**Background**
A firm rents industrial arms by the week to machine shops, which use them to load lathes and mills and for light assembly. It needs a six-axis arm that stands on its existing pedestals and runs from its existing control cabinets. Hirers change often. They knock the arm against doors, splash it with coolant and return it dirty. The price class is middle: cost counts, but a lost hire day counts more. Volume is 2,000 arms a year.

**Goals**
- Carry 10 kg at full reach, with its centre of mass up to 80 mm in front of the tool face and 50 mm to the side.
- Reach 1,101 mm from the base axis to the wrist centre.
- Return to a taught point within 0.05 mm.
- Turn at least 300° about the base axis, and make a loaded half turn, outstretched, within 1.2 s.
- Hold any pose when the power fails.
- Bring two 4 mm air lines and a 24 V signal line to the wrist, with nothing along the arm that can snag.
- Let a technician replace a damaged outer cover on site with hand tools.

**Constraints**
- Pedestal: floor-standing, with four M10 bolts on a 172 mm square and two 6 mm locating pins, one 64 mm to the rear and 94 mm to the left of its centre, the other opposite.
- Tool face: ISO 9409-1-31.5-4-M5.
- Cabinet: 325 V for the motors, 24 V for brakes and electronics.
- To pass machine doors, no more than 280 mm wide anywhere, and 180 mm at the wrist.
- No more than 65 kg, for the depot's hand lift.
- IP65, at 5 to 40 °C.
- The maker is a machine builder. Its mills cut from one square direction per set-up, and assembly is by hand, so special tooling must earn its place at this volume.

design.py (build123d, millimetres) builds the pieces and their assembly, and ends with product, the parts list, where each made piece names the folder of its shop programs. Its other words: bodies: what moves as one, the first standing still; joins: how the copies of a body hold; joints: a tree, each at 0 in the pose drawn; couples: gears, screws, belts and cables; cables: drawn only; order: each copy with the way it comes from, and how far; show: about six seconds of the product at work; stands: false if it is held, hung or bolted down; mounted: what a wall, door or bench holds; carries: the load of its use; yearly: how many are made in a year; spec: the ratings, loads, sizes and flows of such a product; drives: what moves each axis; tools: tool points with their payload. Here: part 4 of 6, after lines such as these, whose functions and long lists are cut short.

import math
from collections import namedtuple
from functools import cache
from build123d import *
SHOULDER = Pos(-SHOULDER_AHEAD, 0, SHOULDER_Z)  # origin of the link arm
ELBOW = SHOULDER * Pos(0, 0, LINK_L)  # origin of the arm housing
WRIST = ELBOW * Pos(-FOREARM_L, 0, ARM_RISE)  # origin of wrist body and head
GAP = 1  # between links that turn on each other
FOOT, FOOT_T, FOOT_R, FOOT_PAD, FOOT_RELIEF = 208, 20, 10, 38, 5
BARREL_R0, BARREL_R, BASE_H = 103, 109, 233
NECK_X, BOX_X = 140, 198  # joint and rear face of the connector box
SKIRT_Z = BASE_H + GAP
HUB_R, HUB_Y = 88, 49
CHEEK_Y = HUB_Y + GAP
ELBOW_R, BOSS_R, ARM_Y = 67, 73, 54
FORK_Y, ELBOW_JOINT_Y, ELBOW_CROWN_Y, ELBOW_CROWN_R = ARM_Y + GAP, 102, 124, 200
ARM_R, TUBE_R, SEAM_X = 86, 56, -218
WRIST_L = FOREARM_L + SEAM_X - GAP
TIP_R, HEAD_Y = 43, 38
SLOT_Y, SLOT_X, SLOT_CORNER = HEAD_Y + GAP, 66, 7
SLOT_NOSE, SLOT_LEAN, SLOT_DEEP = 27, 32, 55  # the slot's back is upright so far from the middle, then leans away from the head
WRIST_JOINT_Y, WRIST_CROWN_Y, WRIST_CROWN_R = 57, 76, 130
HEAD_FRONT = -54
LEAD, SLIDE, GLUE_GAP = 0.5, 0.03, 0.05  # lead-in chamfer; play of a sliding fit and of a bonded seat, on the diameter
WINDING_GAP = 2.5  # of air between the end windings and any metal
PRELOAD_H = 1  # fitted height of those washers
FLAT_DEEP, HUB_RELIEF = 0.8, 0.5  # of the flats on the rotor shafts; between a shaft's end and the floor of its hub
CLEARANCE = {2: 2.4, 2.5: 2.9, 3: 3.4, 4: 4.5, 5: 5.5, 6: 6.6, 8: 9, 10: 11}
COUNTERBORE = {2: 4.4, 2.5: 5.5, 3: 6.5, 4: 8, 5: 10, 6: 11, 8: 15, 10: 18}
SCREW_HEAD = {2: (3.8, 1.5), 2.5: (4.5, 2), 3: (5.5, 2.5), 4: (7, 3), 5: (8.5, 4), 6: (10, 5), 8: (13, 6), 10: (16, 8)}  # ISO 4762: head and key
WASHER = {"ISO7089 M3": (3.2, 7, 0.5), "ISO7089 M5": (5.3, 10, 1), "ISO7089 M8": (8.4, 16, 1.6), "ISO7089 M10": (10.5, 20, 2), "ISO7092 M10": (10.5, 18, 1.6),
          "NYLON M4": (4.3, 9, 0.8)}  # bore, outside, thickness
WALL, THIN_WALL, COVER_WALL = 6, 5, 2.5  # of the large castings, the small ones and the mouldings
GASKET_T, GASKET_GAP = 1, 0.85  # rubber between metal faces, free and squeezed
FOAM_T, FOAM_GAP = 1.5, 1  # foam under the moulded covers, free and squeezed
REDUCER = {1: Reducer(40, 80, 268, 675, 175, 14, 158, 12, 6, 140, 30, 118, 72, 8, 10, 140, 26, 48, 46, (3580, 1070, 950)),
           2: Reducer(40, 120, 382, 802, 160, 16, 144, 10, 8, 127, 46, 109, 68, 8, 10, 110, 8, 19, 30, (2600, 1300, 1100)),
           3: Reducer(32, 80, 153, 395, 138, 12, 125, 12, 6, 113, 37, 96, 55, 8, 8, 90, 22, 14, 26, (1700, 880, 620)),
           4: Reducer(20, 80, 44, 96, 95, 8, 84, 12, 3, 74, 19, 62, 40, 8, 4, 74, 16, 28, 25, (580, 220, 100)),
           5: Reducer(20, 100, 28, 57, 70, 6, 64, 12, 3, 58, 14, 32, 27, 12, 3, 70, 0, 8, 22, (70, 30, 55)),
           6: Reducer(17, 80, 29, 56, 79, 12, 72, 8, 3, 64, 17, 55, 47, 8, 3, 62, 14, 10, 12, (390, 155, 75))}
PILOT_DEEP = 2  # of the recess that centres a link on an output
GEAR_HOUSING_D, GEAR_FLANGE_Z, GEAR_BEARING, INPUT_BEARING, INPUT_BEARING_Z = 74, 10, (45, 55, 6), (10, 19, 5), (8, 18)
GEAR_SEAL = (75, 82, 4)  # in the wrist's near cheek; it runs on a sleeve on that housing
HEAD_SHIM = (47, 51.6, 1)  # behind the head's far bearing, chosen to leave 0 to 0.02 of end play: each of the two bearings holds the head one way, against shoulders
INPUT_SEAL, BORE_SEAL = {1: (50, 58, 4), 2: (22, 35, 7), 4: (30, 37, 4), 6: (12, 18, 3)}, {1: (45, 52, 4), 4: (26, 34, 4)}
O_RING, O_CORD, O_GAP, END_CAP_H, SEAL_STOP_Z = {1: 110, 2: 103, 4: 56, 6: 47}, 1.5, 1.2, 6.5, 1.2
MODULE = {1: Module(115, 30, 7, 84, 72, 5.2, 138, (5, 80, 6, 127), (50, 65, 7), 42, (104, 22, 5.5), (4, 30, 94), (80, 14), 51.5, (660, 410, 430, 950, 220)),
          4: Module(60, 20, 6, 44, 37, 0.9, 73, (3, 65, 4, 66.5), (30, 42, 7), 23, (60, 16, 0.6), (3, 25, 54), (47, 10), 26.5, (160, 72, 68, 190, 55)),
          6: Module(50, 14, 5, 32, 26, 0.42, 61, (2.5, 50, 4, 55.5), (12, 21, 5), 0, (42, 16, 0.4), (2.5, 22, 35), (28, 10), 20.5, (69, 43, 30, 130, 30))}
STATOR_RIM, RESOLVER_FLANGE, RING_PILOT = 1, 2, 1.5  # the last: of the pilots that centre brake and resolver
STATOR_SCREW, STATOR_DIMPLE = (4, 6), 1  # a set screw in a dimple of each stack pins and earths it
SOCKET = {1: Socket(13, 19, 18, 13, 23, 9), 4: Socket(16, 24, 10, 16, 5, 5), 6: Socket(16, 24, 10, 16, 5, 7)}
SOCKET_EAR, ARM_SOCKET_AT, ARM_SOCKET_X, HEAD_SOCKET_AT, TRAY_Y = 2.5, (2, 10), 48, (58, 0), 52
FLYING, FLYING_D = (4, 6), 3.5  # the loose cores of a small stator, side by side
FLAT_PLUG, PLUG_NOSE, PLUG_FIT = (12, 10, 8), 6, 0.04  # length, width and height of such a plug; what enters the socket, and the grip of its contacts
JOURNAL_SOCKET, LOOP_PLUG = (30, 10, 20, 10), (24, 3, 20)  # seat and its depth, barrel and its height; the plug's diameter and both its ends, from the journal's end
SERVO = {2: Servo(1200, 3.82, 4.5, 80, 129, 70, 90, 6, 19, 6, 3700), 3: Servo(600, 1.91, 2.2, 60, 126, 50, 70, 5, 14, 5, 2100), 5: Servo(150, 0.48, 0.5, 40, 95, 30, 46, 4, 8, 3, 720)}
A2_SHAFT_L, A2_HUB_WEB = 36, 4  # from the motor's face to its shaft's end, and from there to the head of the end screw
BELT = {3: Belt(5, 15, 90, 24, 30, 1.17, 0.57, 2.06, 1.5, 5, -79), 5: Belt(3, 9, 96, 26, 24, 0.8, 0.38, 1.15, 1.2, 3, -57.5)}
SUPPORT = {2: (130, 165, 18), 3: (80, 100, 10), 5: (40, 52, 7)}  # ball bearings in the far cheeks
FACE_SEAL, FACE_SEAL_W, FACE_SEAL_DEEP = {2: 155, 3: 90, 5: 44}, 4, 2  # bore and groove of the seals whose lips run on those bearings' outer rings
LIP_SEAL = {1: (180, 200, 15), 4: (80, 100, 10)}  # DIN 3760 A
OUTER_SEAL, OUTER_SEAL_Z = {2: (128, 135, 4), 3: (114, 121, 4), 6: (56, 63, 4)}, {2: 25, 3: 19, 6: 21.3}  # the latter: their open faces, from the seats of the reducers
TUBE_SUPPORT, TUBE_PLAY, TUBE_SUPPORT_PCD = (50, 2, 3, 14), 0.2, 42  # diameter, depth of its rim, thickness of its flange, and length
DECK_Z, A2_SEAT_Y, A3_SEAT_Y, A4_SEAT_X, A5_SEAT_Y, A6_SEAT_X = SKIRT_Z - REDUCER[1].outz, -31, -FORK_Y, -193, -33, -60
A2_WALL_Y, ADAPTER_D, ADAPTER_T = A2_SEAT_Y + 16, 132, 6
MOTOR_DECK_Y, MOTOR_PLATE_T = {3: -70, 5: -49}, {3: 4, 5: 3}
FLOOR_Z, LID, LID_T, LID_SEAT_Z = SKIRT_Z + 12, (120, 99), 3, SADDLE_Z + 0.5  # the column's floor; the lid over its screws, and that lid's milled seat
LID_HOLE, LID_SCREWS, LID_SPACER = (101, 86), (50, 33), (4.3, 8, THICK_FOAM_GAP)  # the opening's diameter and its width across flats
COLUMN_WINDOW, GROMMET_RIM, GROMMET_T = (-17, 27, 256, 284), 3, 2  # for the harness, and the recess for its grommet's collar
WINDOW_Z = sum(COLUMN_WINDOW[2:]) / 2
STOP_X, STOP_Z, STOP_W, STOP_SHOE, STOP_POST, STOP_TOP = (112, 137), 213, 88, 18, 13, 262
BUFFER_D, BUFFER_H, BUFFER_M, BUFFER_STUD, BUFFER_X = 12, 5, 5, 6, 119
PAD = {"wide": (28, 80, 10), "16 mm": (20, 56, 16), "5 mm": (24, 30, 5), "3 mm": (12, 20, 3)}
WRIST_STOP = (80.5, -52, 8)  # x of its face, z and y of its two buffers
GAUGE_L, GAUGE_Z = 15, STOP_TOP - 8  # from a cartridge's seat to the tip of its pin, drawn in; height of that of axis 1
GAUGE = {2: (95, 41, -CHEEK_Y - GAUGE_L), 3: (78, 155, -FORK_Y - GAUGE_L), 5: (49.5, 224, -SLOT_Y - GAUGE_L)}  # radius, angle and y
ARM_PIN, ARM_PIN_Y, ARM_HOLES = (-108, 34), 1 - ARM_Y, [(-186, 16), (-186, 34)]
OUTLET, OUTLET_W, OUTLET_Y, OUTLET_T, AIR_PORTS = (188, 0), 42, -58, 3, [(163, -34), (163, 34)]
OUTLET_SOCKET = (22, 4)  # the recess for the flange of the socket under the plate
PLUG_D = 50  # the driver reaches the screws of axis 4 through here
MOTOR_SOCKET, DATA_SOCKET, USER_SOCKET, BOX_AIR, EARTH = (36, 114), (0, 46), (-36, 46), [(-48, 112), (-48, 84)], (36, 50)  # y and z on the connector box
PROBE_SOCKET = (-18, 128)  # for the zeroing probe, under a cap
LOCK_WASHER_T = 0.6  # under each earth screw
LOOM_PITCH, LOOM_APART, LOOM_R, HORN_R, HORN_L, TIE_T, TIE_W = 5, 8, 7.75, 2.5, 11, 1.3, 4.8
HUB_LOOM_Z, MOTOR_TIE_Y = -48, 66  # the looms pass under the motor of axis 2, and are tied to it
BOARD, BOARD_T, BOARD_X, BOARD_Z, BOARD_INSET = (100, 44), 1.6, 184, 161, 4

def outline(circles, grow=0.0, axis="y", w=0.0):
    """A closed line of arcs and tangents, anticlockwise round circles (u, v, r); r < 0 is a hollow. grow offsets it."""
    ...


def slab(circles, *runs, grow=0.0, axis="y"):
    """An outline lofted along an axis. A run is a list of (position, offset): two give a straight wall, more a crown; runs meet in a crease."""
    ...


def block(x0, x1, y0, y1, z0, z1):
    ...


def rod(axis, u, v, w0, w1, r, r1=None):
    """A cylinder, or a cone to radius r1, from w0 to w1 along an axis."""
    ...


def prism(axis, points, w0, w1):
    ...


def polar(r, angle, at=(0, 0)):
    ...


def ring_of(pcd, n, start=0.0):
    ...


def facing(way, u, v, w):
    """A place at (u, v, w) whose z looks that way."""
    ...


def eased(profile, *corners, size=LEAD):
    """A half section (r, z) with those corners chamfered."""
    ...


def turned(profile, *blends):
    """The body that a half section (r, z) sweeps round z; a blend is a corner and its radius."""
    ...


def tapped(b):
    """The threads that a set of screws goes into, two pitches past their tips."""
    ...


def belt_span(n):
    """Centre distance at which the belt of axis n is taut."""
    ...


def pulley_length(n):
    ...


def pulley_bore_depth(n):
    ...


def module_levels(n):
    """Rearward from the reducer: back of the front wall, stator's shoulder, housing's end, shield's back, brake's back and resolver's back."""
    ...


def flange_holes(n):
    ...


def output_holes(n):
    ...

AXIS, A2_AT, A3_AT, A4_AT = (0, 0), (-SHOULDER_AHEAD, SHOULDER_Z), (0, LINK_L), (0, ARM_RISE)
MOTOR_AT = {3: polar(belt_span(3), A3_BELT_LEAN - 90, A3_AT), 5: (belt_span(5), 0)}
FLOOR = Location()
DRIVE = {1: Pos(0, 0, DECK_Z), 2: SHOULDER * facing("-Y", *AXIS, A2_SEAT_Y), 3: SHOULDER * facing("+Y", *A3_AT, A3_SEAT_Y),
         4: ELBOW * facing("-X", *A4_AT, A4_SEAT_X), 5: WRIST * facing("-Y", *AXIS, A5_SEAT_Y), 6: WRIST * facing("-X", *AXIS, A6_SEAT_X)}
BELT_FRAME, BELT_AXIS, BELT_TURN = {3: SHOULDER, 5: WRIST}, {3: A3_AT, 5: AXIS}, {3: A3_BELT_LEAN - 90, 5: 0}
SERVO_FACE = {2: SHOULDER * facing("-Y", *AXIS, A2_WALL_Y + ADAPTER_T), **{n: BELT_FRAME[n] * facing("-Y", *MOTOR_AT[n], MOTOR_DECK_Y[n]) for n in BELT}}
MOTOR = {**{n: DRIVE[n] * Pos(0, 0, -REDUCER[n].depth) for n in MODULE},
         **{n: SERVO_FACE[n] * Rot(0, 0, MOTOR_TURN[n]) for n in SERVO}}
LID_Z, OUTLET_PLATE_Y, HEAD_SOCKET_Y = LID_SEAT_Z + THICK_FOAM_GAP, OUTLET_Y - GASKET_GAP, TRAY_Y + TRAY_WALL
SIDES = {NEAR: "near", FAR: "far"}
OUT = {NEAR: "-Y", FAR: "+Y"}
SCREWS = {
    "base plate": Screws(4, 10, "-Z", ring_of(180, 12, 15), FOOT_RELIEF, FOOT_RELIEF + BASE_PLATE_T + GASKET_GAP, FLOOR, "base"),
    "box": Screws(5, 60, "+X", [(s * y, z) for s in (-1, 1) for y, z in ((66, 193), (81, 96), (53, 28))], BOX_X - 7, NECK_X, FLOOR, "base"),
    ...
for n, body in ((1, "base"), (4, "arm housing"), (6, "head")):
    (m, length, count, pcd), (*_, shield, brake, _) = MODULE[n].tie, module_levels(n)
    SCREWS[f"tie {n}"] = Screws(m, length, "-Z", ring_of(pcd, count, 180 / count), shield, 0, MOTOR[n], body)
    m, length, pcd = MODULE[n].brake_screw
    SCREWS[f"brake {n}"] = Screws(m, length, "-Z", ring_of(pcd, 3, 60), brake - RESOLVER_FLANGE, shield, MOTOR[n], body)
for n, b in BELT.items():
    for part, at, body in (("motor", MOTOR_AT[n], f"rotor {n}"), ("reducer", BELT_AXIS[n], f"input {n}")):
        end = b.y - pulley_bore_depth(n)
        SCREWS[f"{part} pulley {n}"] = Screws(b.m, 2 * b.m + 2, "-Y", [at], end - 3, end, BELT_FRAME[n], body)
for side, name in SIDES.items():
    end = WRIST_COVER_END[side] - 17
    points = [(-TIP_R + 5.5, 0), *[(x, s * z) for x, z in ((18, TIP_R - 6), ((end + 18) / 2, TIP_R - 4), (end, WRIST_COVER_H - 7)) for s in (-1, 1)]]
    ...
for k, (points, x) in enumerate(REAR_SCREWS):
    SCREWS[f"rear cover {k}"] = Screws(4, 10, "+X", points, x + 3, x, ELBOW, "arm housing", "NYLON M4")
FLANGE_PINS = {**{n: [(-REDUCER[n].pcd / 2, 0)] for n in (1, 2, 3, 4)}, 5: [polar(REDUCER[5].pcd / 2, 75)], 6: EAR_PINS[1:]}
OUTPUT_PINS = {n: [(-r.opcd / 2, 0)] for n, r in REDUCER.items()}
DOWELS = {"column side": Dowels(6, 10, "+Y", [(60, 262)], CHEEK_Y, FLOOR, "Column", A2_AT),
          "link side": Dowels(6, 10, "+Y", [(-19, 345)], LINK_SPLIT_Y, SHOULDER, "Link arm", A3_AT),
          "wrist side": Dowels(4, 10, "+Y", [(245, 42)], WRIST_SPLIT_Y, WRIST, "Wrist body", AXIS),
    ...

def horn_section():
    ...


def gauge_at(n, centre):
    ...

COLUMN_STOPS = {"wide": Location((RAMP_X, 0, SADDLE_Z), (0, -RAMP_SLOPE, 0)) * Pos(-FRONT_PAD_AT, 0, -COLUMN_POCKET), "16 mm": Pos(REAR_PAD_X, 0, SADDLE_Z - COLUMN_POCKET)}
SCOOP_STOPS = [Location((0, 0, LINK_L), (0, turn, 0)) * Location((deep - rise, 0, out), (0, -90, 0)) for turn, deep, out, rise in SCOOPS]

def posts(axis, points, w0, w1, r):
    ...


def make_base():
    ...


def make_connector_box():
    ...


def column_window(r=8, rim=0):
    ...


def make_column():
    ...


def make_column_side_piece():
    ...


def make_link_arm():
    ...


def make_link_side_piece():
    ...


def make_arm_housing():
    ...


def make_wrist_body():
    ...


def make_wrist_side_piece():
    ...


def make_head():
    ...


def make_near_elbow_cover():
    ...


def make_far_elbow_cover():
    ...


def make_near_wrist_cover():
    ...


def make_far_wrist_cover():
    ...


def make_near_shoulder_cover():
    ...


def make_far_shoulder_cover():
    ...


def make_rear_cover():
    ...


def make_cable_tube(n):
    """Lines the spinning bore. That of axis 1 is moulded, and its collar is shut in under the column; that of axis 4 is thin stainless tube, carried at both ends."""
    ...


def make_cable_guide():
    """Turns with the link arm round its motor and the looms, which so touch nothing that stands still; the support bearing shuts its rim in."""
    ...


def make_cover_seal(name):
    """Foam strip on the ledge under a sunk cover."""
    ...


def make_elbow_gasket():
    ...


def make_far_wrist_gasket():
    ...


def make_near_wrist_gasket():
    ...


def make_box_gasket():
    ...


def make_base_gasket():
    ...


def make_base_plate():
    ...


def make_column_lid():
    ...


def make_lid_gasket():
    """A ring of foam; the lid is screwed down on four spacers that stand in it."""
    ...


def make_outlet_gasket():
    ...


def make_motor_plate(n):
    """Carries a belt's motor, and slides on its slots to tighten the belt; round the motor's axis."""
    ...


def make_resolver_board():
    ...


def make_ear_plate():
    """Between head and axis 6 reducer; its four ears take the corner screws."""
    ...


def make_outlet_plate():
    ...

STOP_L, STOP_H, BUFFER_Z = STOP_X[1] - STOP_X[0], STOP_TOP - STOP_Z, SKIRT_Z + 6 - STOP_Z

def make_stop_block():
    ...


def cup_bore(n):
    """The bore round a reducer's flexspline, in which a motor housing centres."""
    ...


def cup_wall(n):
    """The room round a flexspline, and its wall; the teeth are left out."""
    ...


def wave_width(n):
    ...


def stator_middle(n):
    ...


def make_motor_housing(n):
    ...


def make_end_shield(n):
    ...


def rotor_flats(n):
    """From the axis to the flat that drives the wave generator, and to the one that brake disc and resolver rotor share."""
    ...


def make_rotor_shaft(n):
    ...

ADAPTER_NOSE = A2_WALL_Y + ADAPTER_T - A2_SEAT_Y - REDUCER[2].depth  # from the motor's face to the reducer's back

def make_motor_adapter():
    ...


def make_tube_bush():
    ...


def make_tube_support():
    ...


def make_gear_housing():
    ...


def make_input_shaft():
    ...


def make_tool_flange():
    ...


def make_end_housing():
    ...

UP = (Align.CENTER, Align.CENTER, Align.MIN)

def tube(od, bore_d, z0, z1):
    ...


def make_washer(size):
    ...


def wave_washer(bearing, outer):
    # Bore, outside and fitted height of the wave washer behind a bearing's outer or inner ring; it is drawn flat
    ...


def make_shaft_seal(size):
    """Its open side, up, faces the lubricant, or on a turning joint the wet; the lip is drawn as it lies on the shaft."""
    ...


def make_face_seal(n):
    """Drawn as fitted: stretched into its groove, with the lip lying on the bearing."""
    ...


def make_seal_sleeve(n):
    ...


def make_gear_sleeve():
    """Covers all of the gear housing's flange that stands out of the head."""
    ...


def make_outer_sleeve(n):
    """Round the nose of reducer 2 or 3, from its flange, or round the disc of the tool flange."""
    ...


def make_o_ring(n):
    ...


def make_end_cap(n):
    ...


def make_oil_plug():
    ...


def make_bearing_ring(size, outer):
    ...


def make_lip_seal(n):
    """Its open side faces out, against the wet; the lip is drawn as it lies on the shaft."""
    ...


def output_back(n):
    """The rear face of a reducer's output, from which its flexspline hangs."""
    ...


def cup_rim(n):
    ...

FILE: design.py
def make_reducer_housing(n):
    r, cup = REDUCER[n], cup_bore(n) / 2
    nose_end, rear, hole = r.outz - (1 if n == 6 else PILOT_DEEP + 1), -r.depth, r.shaft / 2 + 1.8
    if n == 3:
        back = [(cup, cup_rim(n) - 0.5), (hole, cup_rim(n) - 0.5), (hole, rear)]
    elif n in MODULE:  # with a groove for the O-ring
        groove = O_RING[n] / 2
        back = [(cup, rear), (groove, rear), (groove, rear + O_GAP), (groove + 2, rear + O_GAP), (groove + 2, rear)]
    else:
        back = [(cup, rear)]
    unit = [(r.pilot / 2 - LEAD, rear), (r.pilot / 2, rear + LEAD), (r.pilot / 2, 0), (r.od / 2, 0), (r.od / 2, r.ft), (r.nose / 2, r.ft), (r.nose / 2, nose_end),
            (r.outd / 2 + 0.3, nose_end), (r.outd / 2 + 0.3, output_back(n) - 0.3), (cup, output_back(n) - 0.3), *back]
    with BuildPart() as housing:
        add(turned(eased([(cup, 0), (r.od / 2, 0), (r.od / 2, r.ft), (cup, r.ft)], 1, 2, size=0.3) if n == 5 else unit))
        with Locations([(u, v, r.ft) for u, v in (ring_of(r.pcd, r.n) if n == 5 else flange_holes(n))]):
            Hole(CLEARANCE[r.m] / 2, r.ft)
        add(posts("z", FLANGE_PINS[n], 0, min(r.ft, 7), DOWELS[f"flange {n}"].d / 2), mode=Mode.SUBTRACT)
        if n in MODULE:
            add(posts("z", SCREWS[f"tie {n}"].at, rear, rear + tie_thread(n), MODULE[n].tie[0] / 2), mode=Mode.SUBTRACT)
    return housing.part


def tie_thread(n):
    return MODULE[n].tie[1] + module_levels(n)[3] + 2


def output_thread(n):
    return 5.5 if n == 5 else 1.5 * REDUCER[n].om + 1.5


def make_reducer_output(n):
    r, (room, wall), pin = REDUCER[n], cup_wall(n), DOWELS[f"output {n}"]
    cup = cup_bore(n) / 2 - room
    bore_r, back = r.hollow / 2, r.outz - 1 - wall if n == 5 else output_back(n)
    if n == 5:  # the bare cup, with its boss
        outside, hub = [(r.outd / 2, r.outz - 1), (cup, r.outz - 1)], [(r.outd / 2, back), (r.outd / 2, r.outz - output_thread(n)), (bore_r, r.outz - output_thread(n))]
    else:
        outside, hub = [(r.outd / 2, back), (cup, back)], [(bore_r, back)]
    with BuildPart() as output:
        add(turned(eased([(bore_r, r.outz), (r.outd / 2, r.outz), *outside, (cup, cup_rim(n)), (cup - wall, cup_rim(n)), (cup - wall, back), *hub], 0, 1)))
        if n in BORE_SEAL:
            add(tube(BORE_SEAL[n][1] + 4, BORE_SEAL[n][1], back - BORE_SEAL[n][2] - 0.5, back))
        add(posts("z", output_holes(n), r.outz, r.outz - output_thread(n), r.om / 2) + posts("z", OUTPUT_PINS[n], r.outz, r.outz - pin.length / 2, pin.d / 2), mode=Mode.SUBTRACT)
    return output.part


def flatted(d, z0, z1, x=None):
    """A round with one flat, at x: a shaft's end, or the bore that fits it."""
    return rod("z", 0, 0, z0, z1, d / 2) - block(x or 0.4 * d, d, -d, d, z0 - 50, z1 + 50)


def stub_thread(n):
    """Mouth and floor of the thread in the end of a reducer's input shaft."""
    way, seat_y = (-1, A3_SEAT_Y) if n == 3 else (1, A5_SEAT_Y)
    tip = way * (seat_y - BELT[n].y + pulley_bore_depth(n))
    return tip, tip - way * (2 * BELT[n].m + 1)


def make_wave_generator(n):
    r, z0, (room, wall) = REDUCER[n], cup_rim(n), cup_wall(n)
    with BuildPart() as cam:
        add(rod("z", 0, 0, z0, z0 + wave_width(n), cup_bore(n) / 2 - 2 * room - wall))
        if n == 3:  # the unit's own input shaft carries the pulley
            tip, floor = stub_thread(n)
            shoulder = tip - math.copysign(pulley_bore_depth(n), tip)
            add([rod("z", 0, 0, z0 + 1, shoulder, r.shaft / 2 + 1.5), flatted(r.shaft, shoulder, tip)])
            add(rod("z", 0, 0, tip, floor, BELT[n].m / 2), mode=Mode.SUBTRACT)
        elif n == 2:  # a screw in the shaft's end draws the hub against the shaft's shoulder
            tip = A2_SEAT_Y - A2_WALL_Y - ADAPTER_T + A2_SHAFT_L
            add(rod("z", 0, 0, z0, tip + A2_HUB_WEB, r.hollow / 2 - 2))
            add([flatted(r.shaft, z0, tip + HUB_RELIEF), rod("z", 0, 0, z0, tip + A2_HUB_WEB, CLEARANCE[SERVO[n].end] / 2)], mode=Mode.SUBTRACT)
        else:
            add(flatted(r.shaft, z0, z0 + wave_width(n), r.shaft / 2 - FLAT_DEEP), mode=Mode.SUBTRACT)
    return cam.part


def make_stator(n):
    m, shoulder = MODULE[n], module_levels(n)[1]
    return tube(m.stator, m.gap_d, shoulder - m.stack, shoulder)


def make_windings(n):
    """Both end windings of a frameless stator."""
    m, shoulder = MODULE[n], module_levels(n)[1]
    inner, outer, rear = m.gap_d / 2 + 1, m.stator / 2 - STATOR_RIM - WINDING_GAP, shoulder - m.stack
    with BuildPart() as windings:
        add([turned(eased([(inner, z), (outer, z), (outer, z + h), (inner, z + h)], 2, 3, size=1.5)) for z, h in ((shoulder, m.overhang), (rear, -m.overhang))])
        add(winding_bars(n))
    return windings.part


def winding_bars(n):
    m, shoulder = MODULE[n], module_levels(n)[1]
    return posts("z", ring_of((m.stator + m.gap_d) / 2 + 1 - STATOR_RIM - WINDING_GAP, 12), shoulder - m.stack, shoulder, (m.stator - m.gap_d) / 9)


def make_stator_stack(n):
    with BuildPart() as stack:
        add(make_stator(n))
        add(winding_bars(n), mode=Mode.SUBTRACT)
        add(rod("x", 0, stator_middle(n), MODULE[n].stator / 2 - STATOR_DIMPLE, MODULE[n].stator, STATOR_SCREW[0] / 2 + 0.02), mode=Mode.SUBTRACT)
    return stack.part


def make_magnet_ring(n):
    m, shoulder = MODULE[n], module_levels(n)[1]
    return tube(m.gap_d - 1, m.rotor, shoulder - m.stack - 2, shoulder + 2)


def brake_flat(n):
    """From the axis to the relief for the motor's socket or lead."""
    return MODULE[n].socket + (-SOCKET[n].hole / 2 - 0.5 if n in FLYING else 1 - SOCKET[n].thick / 2) - 0.5


def brake_outline(n, z0, z1):
    """The round of brake and resolver flange, with its screw holes and that relief."""
    m, b, half = MODULE[n], SCREWS[f"brake {n}"], 5 if n in FLYING else SOCKET[n].screws + 4
    return rod("z", 0, 0, z0, z1, m.brake[0] / 2) - [block(brake_flat(n), 99, -half, half, z0, z1), *posts("z", b.at, z0, z1, CLEARANCE[b.m] / 2)]


BRAKE_PLUG_TURN, RESOLVER_PLUG_TURN = {1: 40, 4: -90, 6: 35}, {1: -25, 4: -25, 6: -12}


def make_brake_magnet(n):
    """Its pilot centres in the end shield."""
    m, (*_, shield, brake, _) = MODULE[n], module_levels(n)
    with BuildPart() as magnet:
        add([brake_outline(n, shield, brake), rod("z", 0, 0, shield, shield + RING_PILOT, m.bearing[1] / 2 - 2)])
        add(Rot(0, 0, BRAKE_PLUG_TURN[n]) * block(m.brake[0] / 2 - 1, m.brake[0] / 2 + 5, -3.5, 3.5, shield - 6, shield - 14))  # keyed socket
        add([rod("z", 0, 0, shield + RING_PILOT, brake, m.bearing[0] / 2 + 0.6), rod("z", 0, 0, shield - 0.7, brake, m.bearing[0] / 2 + 2.3),
             rod("z", 0, 0, shield - 2.8, shield - 6.2, brake_flat(n) - 1.7)], mode=Mode.SUBTRACT)
    return magnet.part


def make_brake_disc(n):
    m, shield = MODULE[n], module_levels(n)[3]
    with BuildPart() as disc:
        add([rod("z", 0, 0, shield - 1, shield - 12, m.bearing[0] / 2 + 2), rod("z", 0, 0, shield - 3, shield - 6, brake_flat(n) - 2)])
        add(flatted(m.bearing[0] - 1, shield, shield - 13, rotor_flats(n)[1]), mode=Mode.SUBTRACT)
    return disc.part


def resolver_gap(n):
    return (MODULE[n].resolver[0] + MODULE[n].bearing[0]) / 2 - 2


def resolver_socket_end(n):
    return module_levels(n)[5] + (TUBE_SUPPORT[1] + 0.5 if n == 4 else 0)


def make_resolver_stator(n):
    """Its pilot centres in the brake. That of axis 4 carries the tube's support."""
    od, shaft, (*_, brake, end), b = MODULE[n].resolver[0], MODULE[n].bearing[0], module_levels(n), SCREWS["tube support"]
    with BuildPart() as stator:
        add([brake_outline(n, brake, brake - RESOLVER_FLANGE), rod("z", 0, 0, brake - RESOLVER_FLANGE, end, od / 2), rod("z", 0, 0, brake, brake + RING_PILOT, shaft / 2 + 2.3 - SLIDE / 2)])
        add(Rot(0, 0, RESOLVER_PLUG_TURN[n]) * block(od / 2 - 2, od / 2 + 6, -4, 4, brake - RESOLVER_FLANGE - 0.5, resolver_socket_end(n)))  # keyed socket
        if n == 4:
            add(posts("z", b.at, end, tapped(b).floor, b.m / 2), mode=Mode.SUBTRACT)
        add([rod("z", 0, 0, brake + RING_PILOT, end, shaft / 2 + 0.6), rod("z", 0, 0, brake - 1.5, end, resolver_gap(n) / 2 + 0.3)], mode=Mode.SUBTRACT)
    return stator.part


def make_resolver_rotor(n):
    *_, brake, end = module_levels(n)
    with BuildPart() as rotor:
        add(rod("z", 0, 0, end, brake - 2, resolver_gap(n) / 2))
        add(flatted(MODULE[n].bearing[0] - 2, end, brake, rotor_flats(n)[1]), mode=Mode.SUBTRACT)
    return rotor.part


def make_motor_socket(n):
    """Stands on z = 0 on two ears. A twin socket takes its plugs from the side."""
    s = SOCKET[n]
    with BuildPart() as socket:
        with BuildSketch():
            SlotCenterToCenter(2 * s.screws, 6.5, rotation=90)
            with Locations((0, -s.screws), (0, s.screws)):
                Circle(CLEARANCE[3] / 2, mode=Mode.SUBTRACT)
        extrude(amount=SOCKET_EAR)
        Box(s.thick, s.wide, s.long, align=UP)
        if n in FLYING:
            add([plug_nose(0).moved(twin_mouth(n, feedback)) for feedback in (False, True)], mode=Mode.SUBTRACT)
        else:
            add(block(s.thick / 2 - 1, s.thick, -1, 1, s.long / 2, s.long), mode=Mode.SUBTRACT)  # keyway
    return socket.part


def twin_mouth(n, feedback):
    """Where the power plug or the resolver's enters a twin socket; z looks out."""
    s = SOCKET[n]
    return facing("+X", (-1 if feedback else 1) * s.wide / 4, s.long / 2, s.thick / 2)


def plug_nose(grip):
    """One corner is cut off as a key."""
    u, v = (FLAT_PLUG[1] - 2 + grip) / 2, (FLAT_PLUG[2] - 2 + grip) / 2
    return prism("z", [(-u, -v), (u, -v), (u, v - 1.5), (u - 1.5, v), (-u, v)], -PLUG_NOSE, 0)


@cache
def make_flat_plug():
    with BuildPart() as plug:
        with BuildSketch():
            RectangleRounded(*FLAT_PLUG[1:], 1.5)
        extrude(amount=FLAT_PLUG[0])
        add(plug_nose(PLUG_FIT))
    return plug.part


def make_journal_socket():
    d, deep, barrel, height = JOURNAL_SOCKET
    with BuildPart() as socket:
        add(turned(eased([(0, -deep), (d / 2 + PLUG_FIT, -deep), (d / 2 + PLUG_FIT, 0), (d / 2 + 3, 0), (d / 2 + 3, 1.5), (barrel / 2, 1.5), (barrel / 2, height), (0, height)], 1, 6)))
        add(block(barrel / 2 - 1.5, barrel, -1, 1, LOOP_PLUG[1], height), mode=Mode.SUBTRACT)  # keyway
    return socket.part


def make_loop_plug():
    (d, z0, z1), (*_, barrel, height) = LOOP_PLUG, JOURNAL_SOCKET
    r = (barrel - PLUG_FIT) / 2
    with BuildPart() as plug:
        add(turned(eased([(r, z0), (d / 2, z0), (d / 2, z1), (0, z1), (0, height), (r, height)], 0, 2)))
        add(block(r - 1.2, r + 0.5, -0.9, 0.9, z0 + 1, height))  # key
    return plug.part


def make_lead_grommet(n):
    """Lines the hole in an end shield."""
    r, (_, _, end, back, *_) = SOCKET[n].hole / 2, module_levels(n)
    return turned([(FLYING_D / 2, back - 1), (r + 0.5, back - 1), (r + 0.5, back), (r + 0.1, back), (r + 0.1, end + 2), (FLYING_D / 2, end + 2)])


def servo_levels(n):
    """Rearward from the flange's face: back of the flange, end of the stator, end of the brake, end of the resolver."""
    s = SERVO[n]
    return -s.side / 8, -round(0.56 * s.length), -round(0.8 * s.length), -s.length


def servo_plugs(n):
    """Middles of the mouths of the resolver's socket and the power socket. Those of axis 2 are angled ones on its cap, straight under the far shoulder cover."""
    s, (_, _, brake, end) = SERVO[n], servo_levels(n)
    if n == 2:
        return [(8, 6 - s.side / 2, z) for z in (end + 7, brake - 7)]
    return [(x, -s.side / 2, (brake + end) / 2) if n == 5 else (x, -s.side / 2 - 7, -52) for x in (-s.side / 7, s.side / 7)]


def servo_frame(n, z0, z1, relieved=True):
    s = SERVO[n]
    with BuildPart() as frame:
        with BuildSketch(Plane.XY.offset(z1)):
            Rectangle(s.side, s.side)
            Circle((s.pcd + s.m + 3.5) / 2, mode=Mode.INTERSECT)
            with PolarLocations(s.pcd / 2, 4, 45):
                Circle(SCREW_HEAD[s.m][0] / 2 + 0.6 if relieved else (CLEARANCE[s.m] if n == 2 else s.m) / 2, mode=Mode.SUBTRACT)
        extrude(amount=z0 - z1)
    return frame.part


def make_servo_stator(n):
    s, (flange, stator, _, _) = SERVO[n], servo_levels(n)
    with BuildPart() as frame:
        add([servo_frame(n, 0, flange, False), servo_frame(n, flange, stator), rod("z", 0, 0, 0, 2.5, s.pilot / 2)])
        add([rod("z", 0, 0, 3, stator, s.shaft / 2 + 1.8), rod("z", 0, 0, flange - 3, stator + 4, 0.42 * s.side)], mode=Mode.SUBTRACT)
        if n == 3:
            add([block(x - s.side / 10, x + s.side / 10, y, y + 8, z - 7, z + 7) for x, y, z in servo_plugs(n)])
    return frame.part


def make_servo_windings(n):
    s, (flange, stator, _, _) = SERVO[n], servo_levels(n)
    return tube(0.84 * s.side, 0.5 * s.side + 1, stator + 5, flange - 4)


def make_servo_brake(n):
    s, (_, stator, brake, _) = SERVO[n], servo_levels(n)
    with BuildPart() as magnet:
        add(servo_frame(n, stator, brake))
        add([rod("z", 0, 0, stator, brake, s.shaft / 2 + 1.8), rod("z", 0, 0, stator - 3.7, stator - 7.3, 0.36 * s.side + 0.3)], mode=Mode.SUBTRACT)
    return magnet.part


def make_servo_resolver(n):
    s, (_, _, brake, end) = SERVO[n], servo_levels(n)
    with BuildPart() as cap:
        add(turned(eased([(0, end), (0.36 * s.side, end), (0.36 * s.side, brake), (0.22 * s.side + 0.3, brake), (0.22 * s.side + 0.3, end + 3), (0, end + 3)], 1, size=s.side / 18)))
        if n == 5:
            add([block(x - 4, x + 4, y, y + 9, z - 5, z + 5) for x, y, z in servo_plugs(n)])
        if n == 2:
            add([block(-x, x, y - 5, y + 10, z - 5, z + 5) for x, y, z in servo_plugs(n)])
    return cap.part


def servo_tip(n):
    return MOTOR_DECK_Y[n] - BELT[n].y + pulley_bore_depth(n) if n in BELT else A2_SHAFT_L


def make_servo_rotor(n):
    s, (flange, stator, brake, end) = SERVO[n], servo_levels(n)
    collar, tip = MOTOR_DECK_Y[n] - BELT[n].y if n in BELT else A2_WALL_Y + ADAPTER_T - A2_SEAT_Y + cup_rim(2), servo_tip(n)
    with BuildPart() as rotor:
        add([rod("z", 0, 0, collar, end + 5, s.shaft / 2 + 1.5), flatted(s.shaft, collar, tip)])
        add([rod("z", 0, 0, flange - 8, stator + 9, s.side / 4), rod("z", 0, 0, stator - 4, stator - 7, 0.36 * s.side), rod("z", 0, 0, brake - 2, end + 5, 0.22 * s.side)])  # magnets, brake disc, resolver
        add(rod("z", 0, 0, tip, tip - 2 * s.end - 1, s.end / 2), mode=Mode.SUBTRACT)
    return rotor.part

def on_belt(n, s, h):
    """The point s along the loop, clockwise from the top of the reducer's pulley, and h outside the pitch line; the motor's pulley lies along x."""
    b, span = BELT[n], belt_span(n)
    r1, r2 = b.reducer * b.pitch / math.tau, b.motor * b.pitch / math.tau
    a = math.asin((r1 - r2) / span)
    run, wrap = span * math.cos(a), r2 * (math.pi - 2 * a)
    if s < run:
        return (r1 + h) * math.sin(a) + s * math.cos(a), (r1 + h) * math.cos(a) - s * math.sin(a)
    if s < run + wrap:
        return polar(r2 + h, math.degrees(math.pi / 2 - a - (s - run) / r2), (span, 0))
    if s < 2 * run + wrap:
        return span + (r2 + h) * math.sin(a) - (s - run - wrap) * math.cos(a), -(r2 + h) * math.cos(a) - (s - run - wrap) * math.sin(a)
    return polar(r1 + h, math.degrees(a - math.pi / 2 - (s - 2 * run - wrap) / r1))


def make_belt(n):
    b = BELT[n]
    tooth = [(-0.3, 0), (-0.16, b.tooth), (0.16, b.tooth), (0.3, 0)]
    inside = [on_belt(n, (k + 0.5 + u) * b.pitch, -b.land - deep) for k in range(b.teeth) for u, deep in tooth]
    with BuildPart() as belt:
        with BuildSketch(Plane.XY.offset((pulley_length(n) - b.width) / 2)):
            add(Face(outline([(0, 0, b.reducer * b.pitch / math.tau), (belt_span(n), 0, b.motor * b.pitch / math.tau)], b.back, "z")))
            Polygon(*inside[::-1], align=None, mode=Mode.SUBTRACT)
        extrude(amount=b.width, dir=(0, 0, 1))
    return belt.part


def make_pulley(n, on_motor):
    b, length = BELT[n], pulley_length(n)
    teeth, centre = (b.motor, belt_span(n)) if on_motor else (b.reducer, 0)
    r, deep = teeth * b.pitch / math.tau - b.land, b.tooth + 0.15
    x, y = on_belt(n, (round(belt_span(n) / b.pitch + b.motor / 4) + 0.5 if on_motor else b.teeth - 2.5) * b.pitch, 0)  # a tooth of the belt that lies on it
    first = math.degrees(math.atan2(y, x - centre))
    groove = [(-0.34, 0), (-0.24, deep), (0.24, deep), (0.34, 0)]
    with BuildPart() as pulley:
        with BuildSketch():
            Polygon(*[polar(r - down, first + (k + u) * 360 / teeth) for k in range(teeth) for u, down in groove], align=None)
        extrude(amount=length)
        with Locations((0, 0, 0), (0, 0, length - b.flange)):
            Cylinder(r + b.land + b.back + 0.8, b.flange, align=UP)
        add(flatted(SERVO[n].shaft, 0, pulley_bore_depth(n) + HUB_RELIEF), mode=Mode.SUBTRACT)
        with Locations((0, 0, length)):
            CounterBoreHole(CLEARANCE[b.m] / 2, COUNTERBORE[b.m] / 2, b.m + 0.5)
    return pulley.part


@cache
def make_cartridge(length):
    """Its sprung pin is drawn in; the probe pushes it out by up to 5."""
    return turned(eased([(0, -length), (0.4, -length), (1.5, 1.1 - length), (1.5, -5), (2.5, -5), (2.5, 0), (4.5, 0), (4.5, 5), (2, 5), (2, 3), (0, 3)], 7, size=1))


def make_plug_screw():
    return turned(eased([(0, -5), (2.5, -5), (2.5, 0), (4.5, 0), (4.5, 5), (2, 5), (2, 3), (0, 3)], 4, size=1))


@cache
def make_buffer():
    return turned(eased([(0, -BUFFER_STUD), (BUFFER_M / 2, -BUFFER_STUD), (BUFFER_M / 2, 0), (BUFFER_D / 2, 0), (BUFFER_D / 2, BUFFER_H), (0, BUFFER_H)], 1, 4))


@cache
def make_stop_pad(name):
    *size, thickness = PAD[name]
    with BuildPart() as pad:
        with BuildSketch():
            RectangleRounded(*size, 3)
        extrude(amount=thickness)
    return pad.part


@cache
def make_cable_tie(looms):
    """Drawn shut round the looms and their horn, with its tail cut off."""
    bundle = [(0, LOOM_APART * k, LOOM_R) for k in ((1, -1) if looms == 2 else (0,))]
    with BuildPart() as tie:
        with BuildSketch():
            add(Face(outline(horn_section() + bundle, TIE_T, "z")))
            add(Face(outline(horn_section() + bundle, 0, "z")), mode=Mode.SUBTRACT)
        extrude(amount=TIE_W / 2, both=True)
        add(block(-LOOM_R - 0.1, -LOOM_R - 5.6, -4, 4, -4, 4))
    return tie.part


def make_motor_tie():
    """Drawn shut round the motor of axis 2 and the looms under it."""
    half, r = SERVO[2].side / 2, 10.4
    hull = [(half - r, r - half, r), (half - r, half - r, r), (r - half, half - r, r), (r - half, r - half, r), (-LOOM_APART, HUB_LOOM_Z, LOOM_R), (LOOM_APART, HUB_LOOM_Z, LOOM_R)]
    with BuildPart() as tie:
        with BuildSketch():
            add(Face(outline(hull, TIE_T, "z")))
            add(Face(outline(hull, 0, "z")), mode=Mode.SUBTRACT)
        extrude(amount=TIE_W / 2, both=True)
        add(block(half + 0.1, half + 5.6, -4, 4, -3.5, 3.5))
    return tie.part


def make_harness_grommet():
    """Grips both looms in the column's window, between the loops of axes 1 and 2; the side piece shuts its collar in."""
    with BuildPart() as grommet:
        add([slab(column_window(), [(CHEEK_Y - 9, 0.2), (CHEEK_Y - 1, 0.2)]), slab(column_window(10, GROMMET_RIM), [(CHEEK_Y - GROMMET_T, -0.2), (CHEEK_Y + 0.3, -0.2)])])
        add(posts("y", [(4 + k * LOOM_APART, WINDOW_Z) for k in (-1, 1)], 20, CHEEK_Y + 1, LOOM_R), mode=Mode.SUBTRACT)
    return grommet.part


def make_hole_plug():
    """Its skirt is squeezed in the hole, and its barb snaps behind the wall."""
    r, barb = PLUG_D / 2 + 0.3, -THIN_WALL - 0.5
    return turned([(0, 1), (r + 1.5, 1), (r + 1.5, 0), (r, 0), (r, barb), (r + 0.5, barb), (r - 1, barb - 2.5), (r - 2.2, barb - 2.5), (r - 2.2, -1), (0, -1)])


@cache
def make_air_port():
    """Screw-in push-in union: a 4 mm tube goes into each end, up to the step of its bore."""
    return turned(eased([(2, -17), (4, -17), (4, -6), (5, -6), (5, 0), (10, 0), (10, 4), (7.5, 4), (7.5, 5), (2, 5), (2, -5), (1.4, -5), (1.4, -7), (2, -7)], 6, size=0.8))


@cache
def make_panel_socket():
    return turned(eased([(0, -12), (6, -12), (6, -6), (8, -6), (8, 0), (11, 0), (11, 4), (8, 4), (8, 16), (0, 16)], 6))


def make_socket_cap():
    """Soft, and stretched 3% over its socket."""
    return turned(eased([(0, 16), (7.75, 16), (7.75, 6), (10, 6), (10, 18), (0, 18)], 2, 4))


def make_data_plug():
    return turned(eased([(0, 16), (8, 16), (8, 6), (11, 6), (11, 30), (9.5, 30), (9.5, 72), (12, 72), (12, 88), (9, 88), (9, 96), (0, 96)], 4, 7, 8, 10, size=1.5))


def make_wrist_socket():
    d, deep = OUTLET_SOCKET
    return turned(eased([(0, -16), (6, -16), (6, -deep - 6), (8, -deep - 6), (8, -deep), (d / 2, -deep), (d / 2, -0.3), (6, -0.3), (6, -8), (0, -8)], 1))


def make_bulkhead():
    with BuildPart() as bulkhead:
        with BuildSketch():
            RectangleRounded(62, 62, 4)
            with GridLocations(54, 54, 2, 2):
                Circle(CLEARANCE[3] / 2, mode=Mode.SUBTRACT)
        extrude(amount=4)
        with Locations((0, 0, -16)):
            Cylinder(24.5, 16, align=UP)
        Cylinder(INSERT_D / 2 + 0.02, INSERT_H, align=UP)
    return bulkhead.part


HOOD_L, GLAND_TURN, INSERT_D, INSERT_H = 72, 64, 38, 18  # the motor cable leaves downward and back


def make_hood():
    with BuildPart() as hood:
        with BuildSketch(Plane.YZ) as side:
            Polygon((-34, 4), (34, 4), (34, HOOD_L), (-34, HOOD_L), align=None)
            fillet([v for v in side.vertices() if v.Y > 10], 30)
        extrude(amount=23, both=True)
        fillet([e for e in hood.edges() if abs(e.center().X) > 22 and e.center().Z > 5], 5)
        add(Location((0, -4, HOOD_L - 26), (GLAND_TURN, 0, 0)) * turned([(0, 0), (14, 0), (14, 42), (16, 42), (16, 56), (11, 62), (0, 62)]))
        Cylinder(INSERT_D / 2, INSERT_H + 0.5, align=UP, mode=Mode.SUBTRACT)
    return hood.part


@cache
def make_lock_washer():
    """DIN 6798 A, M5, drawn flat."""
    with BuildPart() as washer:
        with BuildSketch():
            Circle(5)
            Circle(2.65, mode=Mode.SUBTRACT)
        extrude(amount=LOCK_WASHER_T)
    return washer.part


@cache
def make_earth_tag():
    with BuildPart() as tag:
        with BuildSketch():
            Circle(5)
            with Locations((0, -9)):
                Rectangle(5, 12)
            Circle(2.65, mode=Mode.SUBTRACT)
        extrude(amount=1)
    return tag.part


# ================================================================ places of the small parts
OUTPUT = {n: DRIVE[n] * Pos(0, 0, r.outz) for n, r in REDUCER.items()}
SEAL_AT = {1: Pos(0, 0, BASE_H - LIP_SEAL[1][2]), 4: ELBOW * facing("-X", *A4_AT, SEAM_X + LIP_SEAL[4][2])}
SUPPORT_AT = {2: SHOULDER * facing("+Y", *AXIS, HUB_Y - SUPPORT[2][2]), 3: ELBOW * facing("+Y", *AXIS, ARM_Y - SUPPORT[3][2]), 5: WRIST * facing("+Y", *AXIS, SLOT_Y + 1)}
SLEEVE_AT = {1: facing("-Z", *AXIS, SKIRT_Z), 4: WRIST * facing("+X", *AXIS, WRIST_L)}
OUTER_SEAL_AT = {**{n: DRIVE[n] * facing("-Z", *AXIS, OUTER_SEAL_Z[n] + OUTER_SEAL[n][2]) for n in (2, 3)}, 6: DRIVE[6] * Pos(0, 0, OUTER_SEAL_Z[6] - OUTER_SEAL[6][2])}
FACE_SEAL_AT = {2: facing("-Y", *A2_AT, CHEEK_Y + FACE_SEAL_DEEP), 3: SHOULDER * facing("-Y", *A3_AT, FORK_Y + FACE_SEAL_DEEP), 5: WRIST * facing("+Y", *AXIS, HEAD_Y - FACE_SEAL_DEEP)}
INPUT_SEAL_AT = {n: SERVO_FACE[2] * Pos(0, 0, ADAPTER_NOSE + 2 - width) if n == 2 else MOTOR[n] * Pos(0, 0, SEAL_STOP_Z - width) for n, (*_, width) in INPUT_SEAL.items()}
O_RING_AT = {n: DRIVE[n] * Pos(0, 0, (-O_GAP if n == 2 else O_GAP) / 2 - REDUCER[n].depth) for n in O_RING}
SOCKET_AT = {1: MOTOR[1] * facing("-Z", MODULE[1].socket + 1, 0, module_levels(1)[3]), 4: ELBOW * facing("+X", *ARM_SOCKET_AT, ARM_SOCKET_X), 6: WRIST * facing("+Y", *HEAD_SOCKET_AT, HEAD_SOCKET_Y)}
FLAT_PLUG_AT = {(n, feedback): SOCKET_AT[n] * twin_mouth(n, feedback) for n in FLYING for feedback in (False, True)}
JOURNAL_END = SUPPORT_AT[5] * Pos(0, 0, SUPPORT[5][2])
STATOR_SCREW_AT = [MOTOR[n] * facing("+X", 0, stator_middle(n), m.stator / 2 - STATOR_DIMPLE + STATOR_SCREW[1]) for n, m in MODULE.items()]
# each earth screw, and how its tag is turned
EARTH_AT = {key: facing(b.way, *b.at[0], b.face) * Rot(0, 0, turn) for key, turn in (("earth", 0), ("column earth", -90), ("side earth", 110)) for b in [SCREWS[key]]}
# place, and the piece that carries it
CARTRIDGES = [(facing("-Y", *gauge_at(2, A2_AT), GAUGE[2][2]), "Column"), (SHOULDER * facing("-Y", *gauge_at(3, A3_AT), GAUGE[3][2]), "Link arm"), (WRIST * facing("-Y", *gauge_at(5, AXIS), GAUGE[5][2]), "Wrist body")]
LONG_CARTRIDGES, LONG_GAUGE_L = [(facing("+X", 0, GAUGE_Z, STOP_X[1]), "Stop block")], STOP_X[1] - BARREL_R - GAP
PLUG_SCREWS = [(ELBOW * facing("-Y", *ARM_PIN, ARM_PIN_Y), "Arm housing")]
BUFFERS = [*[(facing(OUT[s], BUFFER_X, STOP_Z + BUFFER_Z, s * STOP_POST / 2), "Stop block") for s in SIDES],
           *[(WRIST * facing("-X", s * WRIST_STOP[2], WRIST_STOP[1], WRIST_STOP[0]), "Wrist body") for s in SIDES]]
# the pads that end the travel of axes 2, 3 and 5
STOP_PADS = {**{name: [(place, "Column")] for name, place in COLUMN_STOPS.items()}, "5 mm": [(SHOULDER * place, "Link arm") for place in SCOOP_STOPS],
             "3 mm": [(WRIST * Location((SLOT_X, 0, SLOT_NOSE), (0, SLOT_LEAN - 90, 0)) * Pos(21, 0, 0), "Wrist body")]}
TIE_FRAME = {"Base": FLOOR, "Link arm": SHOULDER, "Link side piece": SHOULDER, "Wrist body": WRIST}
AIR_UNIONS = [*[(facing("+X", *p, BOX_X), "Connector box") for p in BOX_AIR], *[(WRIST * facing("-Y", *p, OUTLET_Y + 3), "Wrist body") for p in AIR_PORTS]]


def rotor_bearings(n):
    wall, _, end, *_ = module_levels(n)
    return [MOTOR[n] * Pos(0, 0, z) for z in (wall, end + 2 - MODULE[n].bearing[2])]


def preload_place(n):
    """Behind the sliding ring of a rotor's rear bearing, or of a support bearing."""
    return rotor_bearings(n)[1] * Pos(0, 0, -PRELOAD_H) if n in MODULE else SUPPORT_AT[n] * Pos(0, 0, SUPPORT[n][2])


def preloaded(n):
    """The bearing that a wave washer presses, and whether on its outer ring."""
    return (MODULE[n].bearing, True) if n in MODULE else (SUPPORT[n], False)


def belt_place(n, centres):
    return BELT_FRAME[n] * facing("-Y", *centres[n], BELT[n].y) * Rot(0, 0, BELT_TURN[n])


def dowel_name(pins):
    return f"{'Diamond pin' if pins.toward else 'Dowel'} {pins.d}x{pins.length}"


def dowel_places(name):
    def turn(pins, p):
        centre = (facing(pins.way, *p, 0).inverse() * facing(pins.way, *(pins.toward or p), 0)).position
        return math.degrees(math.atan2(centre.Y, centre.X)) if pins.toward else 0

    return [pins.frame * facing(pins.way, *p, pins.face) * Location((0, 0, -pins.length / 2), (0, 0, turn(pins, p))) for pins in DOWELS.values() if dowel_name(pins) == name for p in pins.at]


def washer_places(kind):
    return [b.frame * facing(b.way, *p, b.seat) for b in SCREWS.values() if b.washer == kind for p in b.at]


def screw_places(m, length):
    return [b.frame * facing(b.way, *p, b.seat) * Pos(0, 0, WASHER[b.washer][2] if b.washer else 0) for b in SCREWS.values() if (b.m, b.length) == (m, length) for p in b.at]


if __name__ == "__main__":
    assembly = Compound(children=[
        FLOOR * make_base(),  # Base-1
        Pos(0, 0, FOOT_RELIEF) * make_base_plate(),  # Base plate-1
        Pos(0, 0, SCREWS["base plate"].face - GASKET_T) * make_base_gasket(),  # Base gasket-1
        FLOOR * make_connector_box(),  # Connector box-1
        facing("+X", *AXIS, NECK_X) * make_box_gasket(),  # Box gasket-1
        facing("-X", 0, BOARD_Z, BOARD_X) * make_resolver_board(),  # Resolver board-1
        facing("+X", *MOTOR_SOCKET, BOX_X) * make_bulkhead(),  # Motor bulkhead-1
        facing("+X", *MOTOR_SOCKET, BOX_X) * make_hood(),  # Motor plug-1
        *[facing("+X", *p, BOX_X) * make_panel_socket() for p in (DATA_SOCKET, USER_SOCKET, PROBE_SOCKET)],  # Panel socket
        facing("+X", *PROBE_SOCKET, BOX_X) * make_socket_cap(),  # Socket cap-1
        facing("+X", *DATA_SOCKET, BOX_X) * make_data_plug(),  # Data plug-1
        *[place * make_earth_tag() for place in EARTH_AT.values()],  # Earth tag
        *[place * Pos(0, 0, 1) * make_lock_washer() for place in EARTH_AT.values()],  # Lock washer
        Pos(sum(STOP_X) / 2, 0, STOP_Z) * make_stop_block(),  # Stop block-1
        FLOOR * make_column(),  # Column-1
        FLOOR * make_column_side_piece(),  # Column side piece-1
        Pos(0, 0, LID_Z) * make_column_lid(),  # Column lid-1
        Pos(0, 0, LID_SEAT_Z) * make_lid_gasket(),  # Lid gasket-1
        *[Pos(*p, LID_SEAT_Z) * make_washer(LID_SPACER) for p in SCREWS["lid"].at],  # Lid spacer
        FLOOR * make_near_shoulder_cover(),  # Near shoulder cover-1
        FLOOR * make_cover_seal("near shoulder cover"),  # Near shoulder seal-1
        FLOOR * make_far_shoulder_cover(),  # Far shoulder cover-1
        FLOOR * make_cover_seal("far shoulder cover"),  # Far shoulder seal-1
        SHOULDER * make_link_arm(),  # Link arm-1
        SHOULDER * make_link_side_piece(),  # Link side piece-1
        SHOULDER * make_near_elbow_cover(),  # Near elbow cover-1
        SHOULDER * make_far_elbow_cover(),  # Far elbow cover-1
        *[SHOULDER * facing("+Y", *AXIS, y) * make_elbow_gasket() for y in (-ELBOW_JOINT_Y - FOAM_T, ELBOW_JOINT_Y)],  # Elbow gasket
        ELBOW * make_arm_housing(),  # Arm housing-1
        ELBOW * make_rear_cover(),  # Rear cover-1
        ELBOW * make_cover_seal("rear cover"),  # Rear seal-1
        WRIST * make_wrist_body(),  # Wrist body-1
        WRIST * make_wrist_side_piece(),  # Wrist side piece-1
        WRIST * make_near_wrist_cover(),  # Near wrist cover-1
        WRIST * make_far_wrist_cover(),  # Far wrist cover-1
        WRIST * facing("-Y", *AXIS, -WRIST_JOINT_Y) * make_near_wrist_gasket(),  # Near wrist gasket-1
        WRIST * facing("+Y", *AXIS, WRIST_JOINT_Y) * make_far_wrist_gasket(),  # Far wrist gasket-1
        WRIST * facing("-Y", *OUTLET, OUTLET_PLATE_Y) * make_outlet_plate(),  # Outlet plate-1
        WRIST * facing("-Y", *OUTLET, OUTLET_Y) * make_outlet_gasket(),  # Outlet gasket-1
        WRIST * facing("-Y", *OUTLET, OUTLET_Y) * make_wrist_socket(),  # Wrist socket-1
        WRIST * facing("-X", *AXIS, SLOT_X) * make_hole_plug(),  # Hole plug-1
        make_harness_grommet(),  # Harness grommet-1
        WRIST * make_head(),  # Head-1
        WRIST * facing("-X", *AXIS, HEAD_FRONT) * make_ear_plate(),  # Ear plate-1
        DRIVE[6] * Pos(0, 0, REDUCER[6].ft) * make_end_housing(),  # End housing-1
        OUTPUT[6] * make_tool_flange(),  # Tool flange-1
        DRIVE[1] * make_reducer_housing(1),  # Axis 1 circular spline-1
        DRIVE[1] * make_reducer_output(1),  # Axis 1 flexspline-1
        DRIVE[1] * make_wave_generator(1),  # Axis 1 wave generator-1
        MOTOR[1] * make_motor_housing(1),  # Axis 1 motor housing-1
        MOTOR[1] * make_end_shield(1),  # Axis 1 end shield-1
        MOTOR[1] * make_rotor_shaft(1),  # Axis 1 rotor shaft-1
        MOTOR[1] * make_stator_stack(1),  # Axis 1 stator-1
        MOTOR[1] * make_windings(1),  # Axis 1 windings-1
        MOTOR[1] * make_magnet_ring(1),  # Axis 1 rotor-1
        MOTOR[1] * make_brake_magnet(1),  # Axis 1 brake-1
        MOTOR[1] * make_brake_disc(1),  # Axis 1 brake disc-1
        MOTOR[1] * make_resolver_stator(1),  # Axis 1 resolver-1
        MOTOR[1] * make_resolver_rotor(1),  # Axis 1 resolver rotor-1
        *[place * make_bearing_ring(MODULE[1].bearing, True) for place in rotor_bearings(1)],  # Axis 1 motor bearing outer ring
        *[place * make_bearing_ring(MODULE[1].bearing, False) for place in rotor_bearings(1)],  # Axis 1 motor bearing inner ring
        preload_place(1) * make_washer(wave_washer(*preloaded(1))),  # Axis 1 wave washer-1
        SOCKET_AT[1] * make_motor_socket(1),  # Axis 1 motor socket-1
        INPUT_SEAL_AT[1] * make_shaft_seal(INPUT_SEAL[1]),  # Axis 1 input seal-1
        O_RING_AT[1] * make_o_ring(1),  # Axis 1 O-ring-1
        DRIVE[1] * facing("-Z", *AXIS, output_back(1)) * make_shaft_seal(BORE_SEAL[1]),  # Axis 1 bore seal-1
        SLEEVE_AT[1] * make_seal_sleeve(1),  # Axis 1 seal sleeve-1
        SEAL_AT[1] * make_lip_seal(1),  # Axis 1 lip seal-1
        OUTPUT[1] * make_cable_tube(1),  # Axis 1 cable tube-1
        DRIVE[2] * make_reducer_housing(2),  # Axis 2 circular spline-1
        DRIVE[2] * make_reducer_output(2),  # Axis 2 flexspline-1
        DRIVE[2] * make_wave_generator(2),  # Axis 2 wave generator-1
        MOTOR[2] * make_servo_stator(2),  # Axis 2 stator-1
        MOTOR[2] * make_servo_windings(2),  # Axis 2 windings-1
        MOTOR[2] * make_servo_brake(2),  # Axis 2 brake-1
        MOTOR[2] * make_servo_resolver(2),  # Axis 2 resolver-1
        SERVO_FACE[2] * make_servo_rotor(2),  # Axis 2 rotor-1
        SERVO_FACE[2] * make_motor_adapter(),  # Axis 2 motor adapter-1
        SUPPORT_AT[2] * make_bearing_ring(SUPPORT[2], True),  # Axis 2 support bearing outer ring-1
        SUPPORT_AT[2] * make_bearing_ring(SUPPORT[2], False),  # Axis 2 support bearing inner ring-1
        preload_place(2) * make_washer(wave_washer(*preloaded(2))),  # Axis 2 wave washer-1
        INPUT_SEAL_AT[2] * make_shaft_seal(INPUT_SEAL[2]),  # Axis 2 input seal-1
        O_RING_AT[2] * make_o_ring(2),  # Axis 2 O-ring-1
        OUTPUT[2] * make_oil_plug(),  # Axis 2 oil plug-1
        FACE_SEAL_AT[2] * make_face_seal(2),  # Axis 2 face seal-1
        DRIVE[2] * Pos(0, 0, REDUCER[2].ft) * make_outer_sleeve(2),  # Axis 2 seal sleeve-1
        OUTER_SEAL_AT[2] * make_shaft_seal(OUTER_SEAL[2]),  # Axis 2 lip seal-1
        SUPPORT_AT[2] * make_cable_guide(),  # Axis 2 cable guide-1
        DRIVE[3] * make_reducer_housing(3),  # Axis 3 circular spline-1
        DRIVE[3] * make_reducer_output(3),  # Axis 3 flexspline-1
        DRIVE[3] * Rot(0, 0, -BELT_TURN[3]) * make_wave_generator(3),  # Axis 3 wave generator-1
        MOTOR[3] * make_servo_stator(3),  # Axis 3 stator-1
        MOTOR[3] * make_servo_windings(3),  # Axis 3 windings-1
        MOTOR[3] * make_servo_brake(3),  # Axis 3 brake-1
        MOTOR[3] * make_servo_resolver(3),  # Axis 3 resolver-1
        SERVO_FACE[3] * Rot(0, 0, BELT_TURN[3]) * make_servo_rotor(3),  # Axis 3 rotor-1
        SERVO_FACE[3] * make_motor_plate(3),  # Axis 3 motor plate-1
        belt_place(3, MOTOR_AT) * make_pulley(3, True),  # Axis 3 motor pulley-1
        belt_place(3, BELT_AXIS) * make_pulley(3, False),  # Axis 3 reducer pulley-1
        belt_place(3, BELT_AXIS) * make_belt(3),  # Axis 3 belt-1
        SUPPORT_AT[3] * make_bearing_ring(SUPPORT[3], True),  # Axis 3 support bearing outer ring-1
        SUPPORT_AT[3] * make_bearing_ring(SUPPORT[3], False),  # Axis 3 support bearing inner ring-1
        preload_place(3) * make_washer(wave_washer(*preloaded(3))),  # Axis 3 wave washer-1
        OUTPUT[3] * make_end_cap(3),  # Axis 3 end cap-1
        FACE_SEAL_AT[3] * make_face_seal(3),  # Axis 3 face seal-1
        DRIVE[3] * Pos(0, 0, REDUCER[3].ft) * make_outer_sleeve(3),  # Axis 3 seal sleeve-1
        OUTER_SEAL_AT[3] * make_shaft_seal(OUTER_SEAL[3]),  # Axis 3 lip seal-1
        DRIVE[4] * make_reducer_housing(4),  # Axis 4 circular spline-1
        DRIVE[4] * make_reducer_output(4),  # Axis 4 flexspline-1
        DRIVE[4] * make_wave_generator(4),  # Axis 4 wave generator-1
        MOTOR[4] * make_motor_housing(4),  # Axis 4 motor housing-1
        MOTOR[4] * make_end_shield(4),  # Axis 4 end shield-1
        MOTOR[4] * make_rotor_shaft(4),  # Axis 4 rotor shaft-1
        MOTOR[4] * make_stator_stack(4),  # Axis 4 stator-1
        MOTOR[4] * make_windings(4),  # Axis 4 windings-1
        MOTOR[4] * make_magnet_ring(4),  # Axis 4 rotor-1
        MOTOR[4] * make_brake_magnet(4),  # Axis 4 brake-1
        MOTOR[4] * make_brake_disc(4),  # Axis 4 brake disc-1
        MOTOR[4] * make_resolver_stator(4),  # Axis 4 resolver-1
        MOTOR[4] * make_resolver_rotor(4),  # Axis 4 resolver rotor-1
        *[place * make_bearing_ring(MODULE[4].bearing, True) for place in rotor_bearings(4)],  # Axis 4 motor bearing outer ring
        *[place * make_bearing_ring(MODULE[4].bearing, False) for place in rotor_bearings(4)],  # Axis 4 motor bearing inner ring
        preload_place(4) * make_washer(wave_washer(*preloaded(4))),  # Axis 4 wave washer-1
        SOCKET_AT[4] * make_motor_socket(4),  # Axis 4 motor socket-1
        INPUT_SEAL_AT[4] * make_shaft_seal(INPUT_SEAL[4]),  # Axis 4 input seal-1
        O_RING_AT[4] * make_o_ring(4),  # Axis 4 O-ring-1
        DRIVE[4] * facing("-Z", *AXIS, output_back(4)) * make_shaft_seal(BORE_SEAL[4]),  # Axis 4 bore seal-1
        SLEEVE_AT[4] * make_seal_sleeve(4),  # Axis 4 seal sleeve-1
        SEAL_AT[4] * make_lip_seal(4),  # Axis 4 lip seal-1
        OUTPUT[4] * make_cable_tube(4),  # Axis 4 cable tube-1
        OUTPUT[4] * make_tube_bush(),  # Axis 4 tube bush-1
        MOTOR[4] * Pos(0, 0, module_levels(4)[5]) * make_tube_support(),  # Axis 4 tube support-1
        MOTOR[4] * Pos(MODULE[4].socket, 0, 0) * make_lead_grommet(4),  # Axis 4 lead grommet-1
        DRIVE[5] * make_reducer_housing(5),  # Axis 5 circular spline-1
        DRIVE[5] * make_reducer_output(5),  # Axis 5 flexspline-1
        DRIVE[5] * make_wave_generator(5),  # Axis 5 wave generator-1
        DRIVE[5] * make_gear_housing(),  # Axis 5 gear housing-1
        DRIVE[5] * make_input_shaft(),  # Axis 5 input shaft-1
        OUTPUT[5] * make_bearing_ring(GEAR_BEARING, True),  # Axis 5 gear bearing outer ring-1
        OUTPUT[5] * make_bearing_ring(GEAR_BEARING, False),  # Axis 5 gear bearing inner ring-1
        *[DRIVE[5] * Pos(0, 0, z) * make_bearing_ring(INPUT_BEARING, True) for z in INPUT_BEARING_Z],  # Axis 5 input bearing outer ring
        *[DRIVE[5] * Pos(0, 0, z) * make_bearing_ring(INPUT_BEARING, False) for z in INPUT_BEARING_Z],  # Axis 5 input bearing inner ring
        MOTOR[5] * make_servo_stator(5),  # Axis 5 stator-1
        MOTOR[5] * make_servo_windings(5),  # Axis 5 windings-1
        MOTOR[5] * make_servo_brake(5),  # Axis 5 brake-1
        MOTOR[5] * make_servo_resolver(5),  # Axis 5 resolver-1
        SERVO_FACE[5] * make_servo_rotor(5),  # Axis 5 rotor-1
        SERVO_FACE[5] * make_motor_plate(5),  # Axis 5 motor plate-1

        belt_place(5, MOTOR_AT) * make_pulley(5, True),  # Axis 5 motor pulley-1
        belt_place(5, BELT_AXIS) * make_pulley(5, False),  # Axis 5 reducer pulley-1
        belt_place(5, BELT_AXIS) * make_belt(5),  # Axis 5 belt-1
        SUPPORT_AT[5] * make_bearing_ring(SUPPORT[5], True),  # Axis 5 support bearing outer ring-1
        SUPPORT_AT[5] * make_bearing_ring(SUPPORT[5], False),  # Axis 5 support bearing inner ring-1
        JOURNAL_END * make_washer(HEAD_SHIM),  # Axis 5 shim ring-1
        WRIST * facing("-Y", *AXIS, -HEAD_Y) * make_gear_sleeve(),  # Axis 5 seal sleeve-1
        WRIST * facing("+Y", *AXIS, -SLOT_Y - GEAR_SEAL[2]) * make_shaft_seal(GEAR_SEAL),  # Axis 5 lip seal-1
